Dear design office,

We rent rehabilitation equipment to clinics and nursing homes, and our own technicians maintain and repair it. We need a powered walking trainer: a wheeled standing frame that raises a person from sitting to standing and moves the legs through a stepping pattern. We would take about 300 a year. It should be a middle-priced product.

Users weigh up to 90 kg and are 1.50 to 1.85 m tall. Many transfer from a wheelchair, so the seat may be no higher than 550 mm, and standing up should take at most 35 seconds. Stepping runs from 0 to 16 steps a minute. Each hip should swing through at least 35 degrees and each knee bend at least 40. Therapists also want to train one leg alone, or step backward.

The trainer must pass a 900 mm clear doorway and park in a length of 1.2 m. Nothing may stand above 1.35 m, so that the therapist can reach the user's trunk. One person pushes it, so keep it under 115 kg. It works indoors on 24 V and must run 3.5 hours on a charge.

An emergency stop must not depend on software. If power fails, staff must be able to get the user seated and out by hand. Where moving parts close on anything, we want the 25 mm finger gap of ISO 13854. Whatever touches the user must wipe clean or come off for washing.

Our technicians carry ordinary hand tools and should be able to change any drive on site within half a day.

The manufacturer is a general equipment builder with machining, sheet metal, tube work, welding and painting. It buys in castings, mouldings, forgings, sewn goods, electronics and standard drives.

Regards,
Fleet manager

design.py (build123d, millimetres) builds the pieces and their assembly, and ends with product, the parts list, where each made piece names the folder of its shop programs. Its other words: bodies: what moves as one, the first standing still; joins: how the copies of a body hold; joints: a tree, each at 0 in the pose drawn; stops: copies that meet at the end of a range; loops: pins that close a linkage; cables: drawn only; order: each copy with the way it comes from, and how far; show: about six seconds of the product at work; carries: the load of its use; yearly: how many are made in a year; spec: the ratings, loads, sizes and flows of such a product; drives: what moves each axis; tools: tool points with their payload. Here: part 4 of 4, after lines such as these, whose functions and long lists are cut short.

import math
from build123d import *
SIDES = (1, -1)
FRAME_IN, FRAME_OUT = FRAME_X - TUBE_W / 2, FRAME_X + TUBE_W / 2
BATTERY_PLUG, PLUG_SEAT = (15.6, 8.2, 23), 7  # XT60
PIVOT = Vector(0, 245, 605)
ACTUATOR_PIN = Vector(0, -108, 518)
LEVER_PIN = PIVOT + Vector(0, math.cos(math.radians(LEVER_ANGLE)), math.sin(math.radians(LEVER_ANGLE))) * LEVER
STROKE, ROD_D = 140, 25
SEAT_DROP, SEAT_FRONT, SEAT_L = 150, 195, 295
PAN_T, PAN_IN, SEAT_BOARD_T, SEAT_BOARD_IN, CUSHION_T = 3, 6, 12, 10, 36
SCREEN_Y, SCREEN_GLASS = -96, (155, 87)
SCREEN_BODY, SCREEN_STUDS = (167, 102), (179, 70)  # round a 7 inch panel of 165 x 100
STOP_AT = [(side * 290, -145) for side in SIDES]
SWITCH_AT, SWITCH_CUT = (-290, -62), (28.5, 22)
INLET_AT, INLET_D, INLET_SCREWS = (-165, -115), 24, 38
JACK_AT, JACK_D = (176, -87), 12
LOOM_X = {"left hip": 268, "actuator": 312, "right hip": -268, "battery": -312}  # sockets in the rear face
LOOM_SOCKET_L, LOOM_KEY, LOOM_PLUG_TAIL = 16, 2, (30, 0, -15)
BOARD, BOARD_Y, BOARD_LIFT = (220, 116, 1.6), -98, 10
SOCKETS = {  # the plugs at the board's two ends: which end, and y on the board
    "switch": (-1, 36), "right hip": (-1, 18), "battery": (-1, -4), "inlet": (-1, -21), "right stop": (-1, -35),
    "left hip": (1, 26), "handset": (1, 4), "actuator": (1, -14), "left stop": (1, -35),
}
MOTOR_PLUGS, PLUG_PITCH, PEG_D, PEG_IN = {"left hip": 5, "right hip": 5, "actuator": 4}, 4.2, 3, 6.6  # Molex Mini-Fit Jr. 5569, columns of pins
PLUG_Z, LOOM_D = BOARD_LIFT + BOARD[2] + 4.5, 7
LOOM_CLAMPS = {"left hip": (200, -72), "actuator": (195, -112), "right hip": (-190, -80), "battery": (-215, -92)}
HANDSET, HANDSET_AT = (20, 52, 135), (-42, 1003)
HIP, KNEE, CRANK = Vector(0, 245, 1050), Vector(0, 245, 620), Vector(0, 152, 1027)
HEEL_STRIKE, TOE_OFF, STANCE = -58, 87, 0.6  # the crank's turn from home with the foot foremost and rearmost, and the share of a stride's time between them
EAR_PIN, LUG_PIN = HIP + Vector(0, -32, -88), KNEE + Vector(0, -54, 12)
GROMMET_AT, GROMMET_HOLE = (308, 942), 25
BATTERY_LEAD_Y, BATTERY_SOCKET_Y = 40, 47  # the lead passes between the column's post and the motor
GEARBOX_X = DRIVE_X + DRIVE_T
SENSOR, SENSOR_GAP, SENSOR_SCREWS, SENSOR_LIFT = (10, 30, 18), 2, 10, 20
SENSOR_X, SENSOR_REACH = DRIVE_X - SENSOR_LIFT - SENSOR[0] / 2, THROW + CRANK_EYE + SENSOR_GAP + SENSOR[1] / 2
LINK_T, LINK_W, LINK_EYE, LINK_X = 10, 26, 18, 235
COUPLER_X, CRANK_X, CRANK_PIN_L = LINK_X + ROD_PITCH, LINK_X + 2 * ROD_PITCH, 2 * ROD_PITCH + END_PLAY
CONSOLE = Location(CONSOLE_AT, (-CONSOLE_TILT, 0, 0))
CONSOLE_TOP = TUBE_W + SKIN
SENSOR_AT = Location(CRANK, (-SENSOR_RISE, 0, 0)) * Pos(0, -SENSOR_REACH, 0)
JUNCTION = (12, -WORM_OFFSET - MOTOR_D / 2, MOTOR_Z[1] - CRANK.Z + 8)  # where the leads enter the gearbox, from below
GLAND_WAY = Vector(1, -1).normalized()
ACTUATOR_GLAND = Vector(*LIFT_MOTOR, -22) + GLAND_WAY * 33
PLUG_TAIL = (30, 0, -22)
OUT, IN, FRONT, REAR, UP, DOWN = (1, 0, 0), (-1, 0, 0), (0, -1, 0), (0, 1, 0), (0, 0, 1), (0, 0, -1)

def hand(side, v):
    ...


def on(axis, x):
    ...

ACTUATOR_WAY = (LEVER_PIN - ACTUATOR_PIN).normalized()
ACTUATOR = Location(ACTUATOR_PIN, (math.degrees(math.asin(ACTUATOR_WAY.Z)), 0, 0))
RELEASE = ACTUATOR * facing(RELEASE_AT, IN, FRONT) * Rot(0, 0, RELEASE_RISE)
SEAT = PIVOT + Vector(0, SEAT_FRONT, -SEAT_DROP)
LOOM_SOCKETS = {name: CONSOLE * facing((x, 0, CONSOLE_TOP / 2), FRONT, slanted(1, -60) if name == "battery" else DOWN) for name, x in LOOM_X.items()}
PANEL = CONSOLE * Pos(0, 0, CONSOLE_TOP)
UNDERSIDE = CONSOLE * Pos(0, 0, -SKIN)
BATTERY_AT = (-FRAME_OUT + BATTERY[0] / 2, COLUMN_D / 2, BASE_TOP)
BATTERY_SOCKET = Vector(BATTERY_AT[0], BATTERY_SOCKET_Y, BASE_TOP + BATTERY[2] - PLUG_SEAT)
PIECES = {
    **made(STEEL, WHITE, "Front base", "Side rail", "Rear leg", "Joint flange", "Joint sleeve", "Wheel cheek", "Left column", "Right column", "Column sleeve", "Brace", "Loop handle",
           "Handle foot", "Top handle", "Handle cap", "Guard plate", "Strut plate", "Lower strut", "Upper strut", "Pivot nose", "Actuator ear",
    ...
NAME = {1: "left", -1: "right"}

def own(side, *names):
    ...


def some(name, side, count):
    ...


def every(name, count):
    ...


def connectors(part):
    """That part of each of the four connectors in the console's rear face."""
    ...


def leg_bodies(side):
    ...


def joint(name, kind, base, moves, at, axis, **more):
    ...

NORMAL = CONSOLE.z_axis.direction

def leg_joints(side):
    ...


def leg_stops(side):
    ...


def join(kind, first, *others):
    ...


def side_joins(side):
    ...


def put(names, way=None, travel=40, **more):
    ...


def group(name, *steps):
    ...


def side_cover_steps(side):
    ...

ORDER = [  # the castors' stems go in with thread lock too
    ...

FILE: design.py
    group("saddle lift",
          put("@lift bracket"), put("@saddle", REAR, 60), put("Pivot pin-1", OUT, 60), put("Pivot circlip-1", IN, 10),
          put(["Actuator housing-1", "Actuator motor-1", "Actuator rod-1", "Release lever-1"], DOWN, 60),
          put(["Actuator pin-1", "Rod pin-1"], OUT, 60), put("Rod circlip-1", IN, 10), put("Actuator washer-1", IN, 20), put("Actuator nut-1", IN, 20)),
    put("@saddle lift", path=[[0, 10, 0], [0, 0, 300]]), put(every("Strut bolt", 8), FRONT, 55), put(every("Strut nut", 8), REAR, 16),
    group("console floor",
          put("Console bottom-1"), put(every("Inlet clinch nut", 2), NORMAL, 10), put(every("Cable clamp", 4), NORMAL), put(every("Board standoff", 5), NORMAL), put(every("Standoff screw", 5), -NORMAL),
          put("Controller board-1", NORMAL), put(every("Board screw", 5), NORMAL),
          put(["Power inlet-1", "Inlet cap-1"], -NORMAL), put(every("Inlet screw", 2), -NORMAL, 10),
          put("Handset socket-1", -NORMAL), put("Handset socket nut-1", NORMAL)),
    group("console",
          put("Console top-1"), put(every("Console post", 4), -NORMAL, 60), put("Console rim-1", -NORMAL, 60), put(every("Console bracket", 2), REAR),
          put(every("Console clinch nut", 3), NORMAL, 10), put(every("Rim rivet nut", 3), -NORMAL, 15),
          put(["Touch screen case-1", "Touch screen glass-1"], NORMAL), put(every("Screen nut", 4), -NORMAL, 10),
          *[put(own(side, "Emergency stop body", "Emergency stop head"), NORMAL) for side in SIDES], put(every("Emergency stop nut", 2), -NORMAL),
          put(["Power switch housing-1", "Power switch rocker-1"], NORMAL),
          put(connectors("socket"), CONSOLE.y_axis.direction, 25), put(connectors("socket nut"), -CONSOLE.y_axis.direction, 18),
          put("@console floor", -NORMAL, 60), put(every("Rim screw", 3) + every("Console screw", 7), -NORMAL, 15)),
    put("@console", FRONT, 260), put(every("Console bolt", 4), FRONT, 75), *[put(some("Console nut", side, 2), path=[[0, 14, 0], [side * 40, 0, 0]]) for side in SIDES],
    put(connectors("plug"), path=[list(CONSOLE.y_axis.direction * 11), list(-NORMAL * 60)]),
    group("battery", put("Battery-1"), put("Battery pad-1", UP), put("Battery pad-2", REAR), put("Battery pad-3", FRONT), put("Battery pad-4", OUT)),
    put("@battery", IN), put("Battery plug-1", UP, 20),
    *[step for side in SIDES for step in side_cover_steps(side)],
    put("Handset plug-1", -NORMAL, 20), put("Handset-1", OUT),
]


def way(*corners, most=250):
    """Points and directions along the corners of a cable's way, each corner rounded as far as its neighbours allow."""
    points = [Vector(p) for p in corners]
    legs = [b - a for a, b in zip(points, points[1:])]
    turns = [0, *(math.tan(math.radians(a.get_angle(b)) / 2) for a, b in zip(legs, legs[1:])), 0]
    radii = [min(most, leg.length / (turns[k] + turns[k + 1] + 1e-9)) for k, leg in enumerate(legs)]
    run = [(points[0], legs[0].normalized())]
    for k in range(1, len(legs)):
        reach = min(radii[k - 1], radii[k]) * turns[k]
        run += [(points[k] + leg.normalized() * end * reach, leg.normalized()) for leg, end in ((legs[k - 1], -1), (legs[k], 1))]
    run.append((points[-1], legs[-1].normalized()))
    return [here for here, after in zip(run, run[1:]) if (after[0] - here[0]).length > 1] + run[-1:]


def coil(start, end, radius, turns):
    """A coiled cord that begins and ends at its front, heading for +x."""
    start, axis = Vector(start), Vector(end) - Vector(start)
    frame = Plane(origin=start, z_dir=axis, x_dir=Vector(REAR).cross(axis))
    angles = [k * math.pi / 2 for k in range(4 * turns + 1)]
    rise = axis.length / angles[-1]
    return [(frame.from_local_coords((radius * math.sin(a), -radius * math.cos(a), rise * a)),
             (frame.x_dir * radius * math.cos(a) + frame.y_dir * radius * math.sin(a) + frame.z_dir * rise).normalized()) for a in angles]


def cable(d, finish, run, ends_on="frame"):
    bodies = ["frame"] * (len(run) - 1) + [ends_on]
    return {"d": d, "finish": finish, "through": [[body, point, heading] for body, (point, heading) in zip(bodies, run)]}


def inside(*points):
    return [(CONSOLE * Pos(*p)).position for p in points]


def from_socket(name, run, aside=0):
    """The plug in its socket at the board's end, and the first corner, so far out from the edge."""
    end, y = SOCKETS[name]
    return inside(*[(end * (BOARD[0] / 2 + x), BOARD_Y + y + aside, PLUG_Z) for x in (-PLUG_DEPTH, run)])


def pigtail(name, *corners):
    """From the board, across the console's floor and through its clamp, to the back of the panel socket."""
    x, y = LOOM_X[name], LOOM_CLAMPS[name][1]
    return way(*from_socket(name, 15)[:1 + bool(corners)], *inside(*corners, (x, y, PLUG_Z), (x, -28, CONSOLE_TOP / 2), (x, -LOOM_SOCKET_L, CONSOLE_TOP / 2)))


def from_plug(name, run=25):
    """The tail of a plug behind the console, and the first corner below it."""
    return [(LOOM_SOCKETS[name] * Pos(*LOOM_PLUG_TAIL) * Pos(x, 0, 0)).position for x in (0, run)]


def hip_loom(side):
    x, y, z = JUNCTION[0] + GEARBOX_X, JUNCTION[1] + CRANK.Y, JUNCTION[2] + CRANK.Z
    return way(*from_plug(f"{NAME[side]} hip", 58), *[hand(side, p) for p in ((x, -34, GROMMET_AT[1] + 4), (x, y, GROMMET_AT[1] + 4), (x, y, z + 5))])


def sensor_lead(side):
    y, z = CRANK.Y + JUNCTION[1] + 8, CRANK.Z + JUNCTION[2] + 12
    tail = [on((SENSOR_AT * Pos(0, -SENSOR[1] / 2 - run, 0)).position, SENSOR_X) for run in (0, 16)]
    return way(*[hand(side, p) for p in (*tail, (SENSOR_X, y, z), (GEARBOX_X + 2, y, z))], most=10)


def stop_wire(side, core):
    name, (x, y) = f"{NAME[side]} stop", STOP_AT[side < 0]
    terminal, lane = x + side * core * 4, BOARD_Y + SOCKETS[name][1] + core * 1.25
    slack = [(side * 165, lane - 42, 20), (side * 200, lane, 20)]
    return way(*from_socket(name, 20, core * 1.25), *inside(*slack, (terminal, lane, 20), (terminal, y + 0.25, 20)))


def switch_wire(core):
    """To the two tabs of one pole: the near one from its face, the far one from its edge."""
    x, y = SWITCH_AT[0], SWITCH_AT[1] + 5.5
    ends = [(-220, y), (x + 10.4, y)] if core < 0 else [(-220, y + 12), (x, y + 12), (x, y + 3.15)]
    return way(*from_socket("switch", 30, core * 1.25), *inside(*[(*p, 31) for p in [(-180, -16 + 1.5 * core), *ends]]))


PLUG_DEPTH = 7
BATTERY_X, BATTERY_Z = BATTERY_AT[0], GROMMET_AT[1] - 4
CORD = coil((317, -96, 378), (331, -90, 750), 10, 46)
PLUG_END = (UNDERSIDE * Pos(*JACK_AT) * Pos(*PLUG_TAIL)).position
GLAND = (ACTUATOR * Pos(*ACTUATOR_GLAND)).position

# Supply rails
#   Battery rail: 24 V (21 to 29.4 V) from the battery through the 20 A fuse, 18 A at most; the charger (29.8 V 2 A) feeds it from the inlet through a 5 A fuse and a diode.
#   Switched rail: 24 V 0.5 A, from the battery rail through the power switch; it feeds the 5 V converter and the stop loop through both stop buttons in series.
#   Motor rail: 24 V 17 A through the relay's contact, which closes once the stop loop has charged the rail's capacitors through 470 ohm.
#     The lift and the hips never run together, and the two hips have their peaks half a stride apart.
#   Logic rail: 5 V 1 A from the converter: controller, screen, handset, encoders and home switches.
# Either stop button cuts all three drives in two ways that need no software: it drops the relay, and it raises DRVOFF of every bridge.
#   The controller reads the loop and the motor rail, and so finds a welded contact. Without power, the red lever behind the lower rail lets the saddle down, and a key winds the legs home.
# Loads, their drivers and their cables; the four leads from the frame plug into the closed console's rear face: hips M16, lift M14, battery M20, each with a key of its own
#   Hip motors (13 A rated, 14.4 A peak), their Hall encoders and the home switches: a DRV8245 full bridge, held to 14.4 A, and three inputs each; hip looms, 2 x 1.5 and 5 x 0.14 mm2.
#     Each home switch joins its loom in the gearbox's junction box. The worms lock themselves, so there is no brake output.
#     The controller times each crank by its encoder: slowly from heel strike to toe-off, fast through the swing. At 16 steps a minute that is 32 degrees a second
#     for 4.5 s and 72 for 3 s: 60% stance, with both feet in stance for 10% of the stride at each change of leg. Slower cadences keep these shares.
#     The controller reads each motor's current, and stops on a spasm when it leaves the band that is set for that crank angle.
#   Saddle actuator (4 A), its Hall encoder and top limit switch: a full bridge, held to 4.3 A, and two inputs; actuator lead, 2 x 0.75 and 4 x 0.14 mm2.
#   Stop buttons and power switch: two wires of 0.5 mm2 each. Touch screen and handset: a serial port each, four cores. There is no fan.
#     The leads to the console's top have slack, so that its floor comes down 100 mm before they are unplugged.
CABLES = [
    *[cable(LOOM_D, "black rubber", pigtail(name)) for name in MOTOR_PLUGS],
    cable(LOOM_D, "black rubber", pigtail("battery", (-160, LOOM_CLAMPS["battery"][1], PLUG_Z))),
    *[cable(LOOM_D, "black rubber", hip_loom(side)) for side in SIDES],
    *[cable(3, "black plastic", sensor_lead(side)) for side in SIDES],
    cable(LOOM_D, "black rubber", way(  # battery, 2 x 2.5 mm2, alongside the right hip's loom
        *from_plug("battery", 34), (-268, -21, 964), (2 - GROMMET_AT[0], -31, BATTERY_Z), (2 - GROMMET_AT[0], BATTERY_LEAD_Y, BATTERY_Z),
        (BATTERY_X, BATTERY_LEAD_Y + 2, BATTERY_Z), BATTERY_SOCKET + (0, 0, BATTERY_PLUG[2]), most=22)),
    cable(LOOM_D, "black plastic", way(  # saddle actuator
        *from_plug("actuator"), (268, -72, 915), (178, -112, 645), (120, -114, 500), GLAND + GLAND_WAY * 40, GLAND), "actuator"),
    cable(3.2, "light grey plastic",  # handset
          way(PLUG_END, PLUG_END + (34, 0, 0), (254, -102, 840), (238, -100, 726), (146, -102, 545), (165, -104, 392), CORD[0][0] - CORD[0][1] * 50, CORD[0][0])
          + CORD[1:-1]
          + way(CORD[-1][0], CORD[-1][0] + CORD[-1][1] * 14, (376, -62, 850), (FRAME_OUT + HANDSET[0] / 2, HANDSET_AT[0], 950), (FRAME_OUT + HANDSET[0] / 2, *HANDSET_AT))),
    cable(3, "grey plastic", way(*from_socket("handset", 20), *inside((150, JACK_AT[1], 12), (JACK_AT[0] - JACK_D / 2, JACK_AT[1], 12)))),
    cable(5, "red plastic", way(*from_socket("inlet", 12), *inside((-140, INLET_AT[1], PLUG_Z), (INLET_AT[0] + INLET_D / 2, INLET_AT[1], PLUG_Z)))),
    *[cable(1.8, "red plastic", switch_wire(core)) for core in SIDES],
    *[cable(1.8, "red plastic", stop_wire(side, core)) for side in SIDES for core in SIDES],
    cable(3, "grey plastic", way(*inside((0, BOARD_Y - BOARD[1] / 2 + PLUG_DEPTH, PLUG_Z), (0, -170, PLUG_Z), (60, -170, PLUG_Z), (60, -170, 44), (0, -170, 44), (0, SCREEN_Y - SCREEN_BODY[1] / 2, 44)))),  # touch screen
]

def gait(strides, seconds):
    pace = (TOE_OFF - HEEL_STRIKE) / STANCE
    events = [(k + TOE_OFF / pace + late, 360 * k + angle) for k in range(strides) for late, angle in ((0, TOE_OFF), (1 - STANCE, 360 + HEEL_STRIKE))]
    plan = [(0, 0), *events, (strides, 360 * strides)]

    def crank(time):
        time = min(max(time, 0), strides)
        (t0, a0), (t1, a1) = next(pair for pair in zip(plan, plan[1:]) if time <= pair[1][0])
        return round(a0 + (a1 - a0) * (time - t0) / (t1 - t0), 1)

    times = sorted({time + lag for time, _ in plan for lag in (0, 0.5)})
    return [{"move": {"left crank": crank(end), "right crank": crank(end - 0.5)}, "seconds": round((end - start) * seconds, 2), "steady": True} for start, end in zip(times, times[1:])]


product = {
    "name": "Powered lower-limb gait training walker",
    "yearly": 300,
    "pieces": PIECES,
    "bodies": {
        "frame": ["Front base-1"],
        **leg_bodies(1),
        **leg_bodies(-1),
        "saddle": ["Saddle arm-1", "Arm plug-1", *every("Arm cheek", 2), "Saddle pan-1", "Saddle board-1", "Saddle cushion-1", *every("Saddle insert", 4), *every("Saddle screw", 4),
                   "Pivot pin-1", "Pivot circlip-1", "Rod pin-1", "Rod circlip-1"],
        "actuator": ["Actuator housing-1", "Actuator motor-1"],
        "actuator rod": ["Actuator rod-1"],
        "release lever": ["Release lever-1"],
        "rocker": ["Power switch rocker-1"],
    },
    "joins": [
        *side_joins(1), *side_joins(-1),
        *join("weld", "Right column-1", "Battery tray-1"),
        *join("weld", "Guard rail-1", *every("Rail sleeve", 8)[:4], "Rail doubler-1"),
        *join("weld", "Guard rail-2", *every("Rail sleeve", 8)[4:], "Rail doubler-2"),
        *join("weld", "Lower strut-1", "Strut plate-1", "Pivot nose-1"),
        *join("weld", "Upper strut-1", "Strut plate-2", "Pivot nose-1"),
        *join("weld", "Saddle arm-1", "Saddle pan-1"),
        *join("weld", "Console top-1", "Console rim-1", *every("Console post", 4)),
        *join("press", "Saddle arm-1", "Arm plug-1"),
        *join("glue", "Saddle board-1", "Saddle cushion-1"),
        *join("glue", "Battery-1", *every("Battery pad", 4)),
        *join("glue", "Console bottom-1", *every("Cable clamp", 4)),
        *join("press", "Console bottom-1", *every("Inlet clinch nut", 2)),
        *join("press", "Console top-1", *every("Console clinch nut", 3)),
        *join("crimp", "Console rim-1", *every("Rim rivet nut", 3)),
        *join("press", "Battery-1", "Battery plug-1"),  # held by its sprung contacts, and pulled by hand
        *join("press", "Handset socket-1", "Handset plug-1"),  # as the battery's plug
        *[[socket_name, plug, "press"] for socket_name, plug in zip(connectors("socket"), connectors("plug"))],
        *join("snap", "Console top-1", "Power switch housing-1"),
        *join("magnet", "Console rim-1", "Handset-1"),
    ],
    "joints": [
        *leg_joints(1), *leg_joints(-1),
        joint("saddle", "hinge", "frame", "saddle", PIVOT, OUT, range=[-0.5, 93]),
        joint("actuator swing", "hinge", "frame", "actuator", ACTUATOR_PIN, OUT),
        joint("saddle lift", "slide", "actuator", "actuator rod", LEVER_PIN, ACTUATOR_WAY, range=[0, STROKE]),
        joint("quick release", "hinge", "actuator", "release lever", RELEASE.position, OUT, range=[0, 30], holds_by=["Release lever-1", "Actuator housing-1"]),
        joint("power switch", "hinge", "frame", "rocker", (PANEL * Pos(*SWITCH_AT, 1.1)).position, CONSOLE.y_axis.direction, range=[0, 16], holds_by=["Power switch rocker-1", "Power switch housing-1"]),
    ],
    "loops": [
        *[{"between": [f"{NAME[side]} coupler", f"{NAME[side]} thigh"], "at": on(EAR_PIN, side * (COUPLER_X + LINK_T / 2)), "axis": OUT} for side in SIDES],
        *[{"between": [f"{NAME[side]} knee link", f"{NAME[side]} shank"], "at": on(LUG_PIN, side * (LINK_X + LINK_T / 2)), "axis": OUT} for side in SIDES],
        {"between": ["actuator rod", "saddle"], "at": LEVER_PIN, "axis": OUT},
    ],
    "stops": leg_stops(1) + leg_stops(-1),
    "drives": [
        *[{"joint": f"{NAME[side]} crank", "by": own(side, "Gearbox", "Output shaft"), "rated": 90, "peak": 100, "speed": 72, "brake": True} for side in SIDES],
        {"joint": "saddle lift", "by": ["Actuator housing-1", "Actuator rod-1"], "rated": 6000, "peak": 6000, "speed": 5, "brake": True},
    ],
    "tools": [{"on": "Saddle cushion-1", "at": SEAT + (0, SEAT_L / 2, PAN_T + CUSHION_T), "payload_kg": 90}],
    "carries": [{"on": ["Saddle cushion-1"], "newtons": 900}, {"on": every("Foot tray", 2), "newtons": 900}],
    "cables": CABLES,
    "order": ORDER,
    "show": [  # 5 s
        {"move": {"saddle lift": STROKE}, "seconds": 1.5},
        *gait(2, 1.6),
        {"move": {"saddle lift": 0}, "seconds": 1.2},
    ],
    "spec": {"size": [780, None, 1200], "grams": 113000, "volts": 24, "watts": 140, "run_hours": 3.5},  # the mean draw; 480 W at most
}
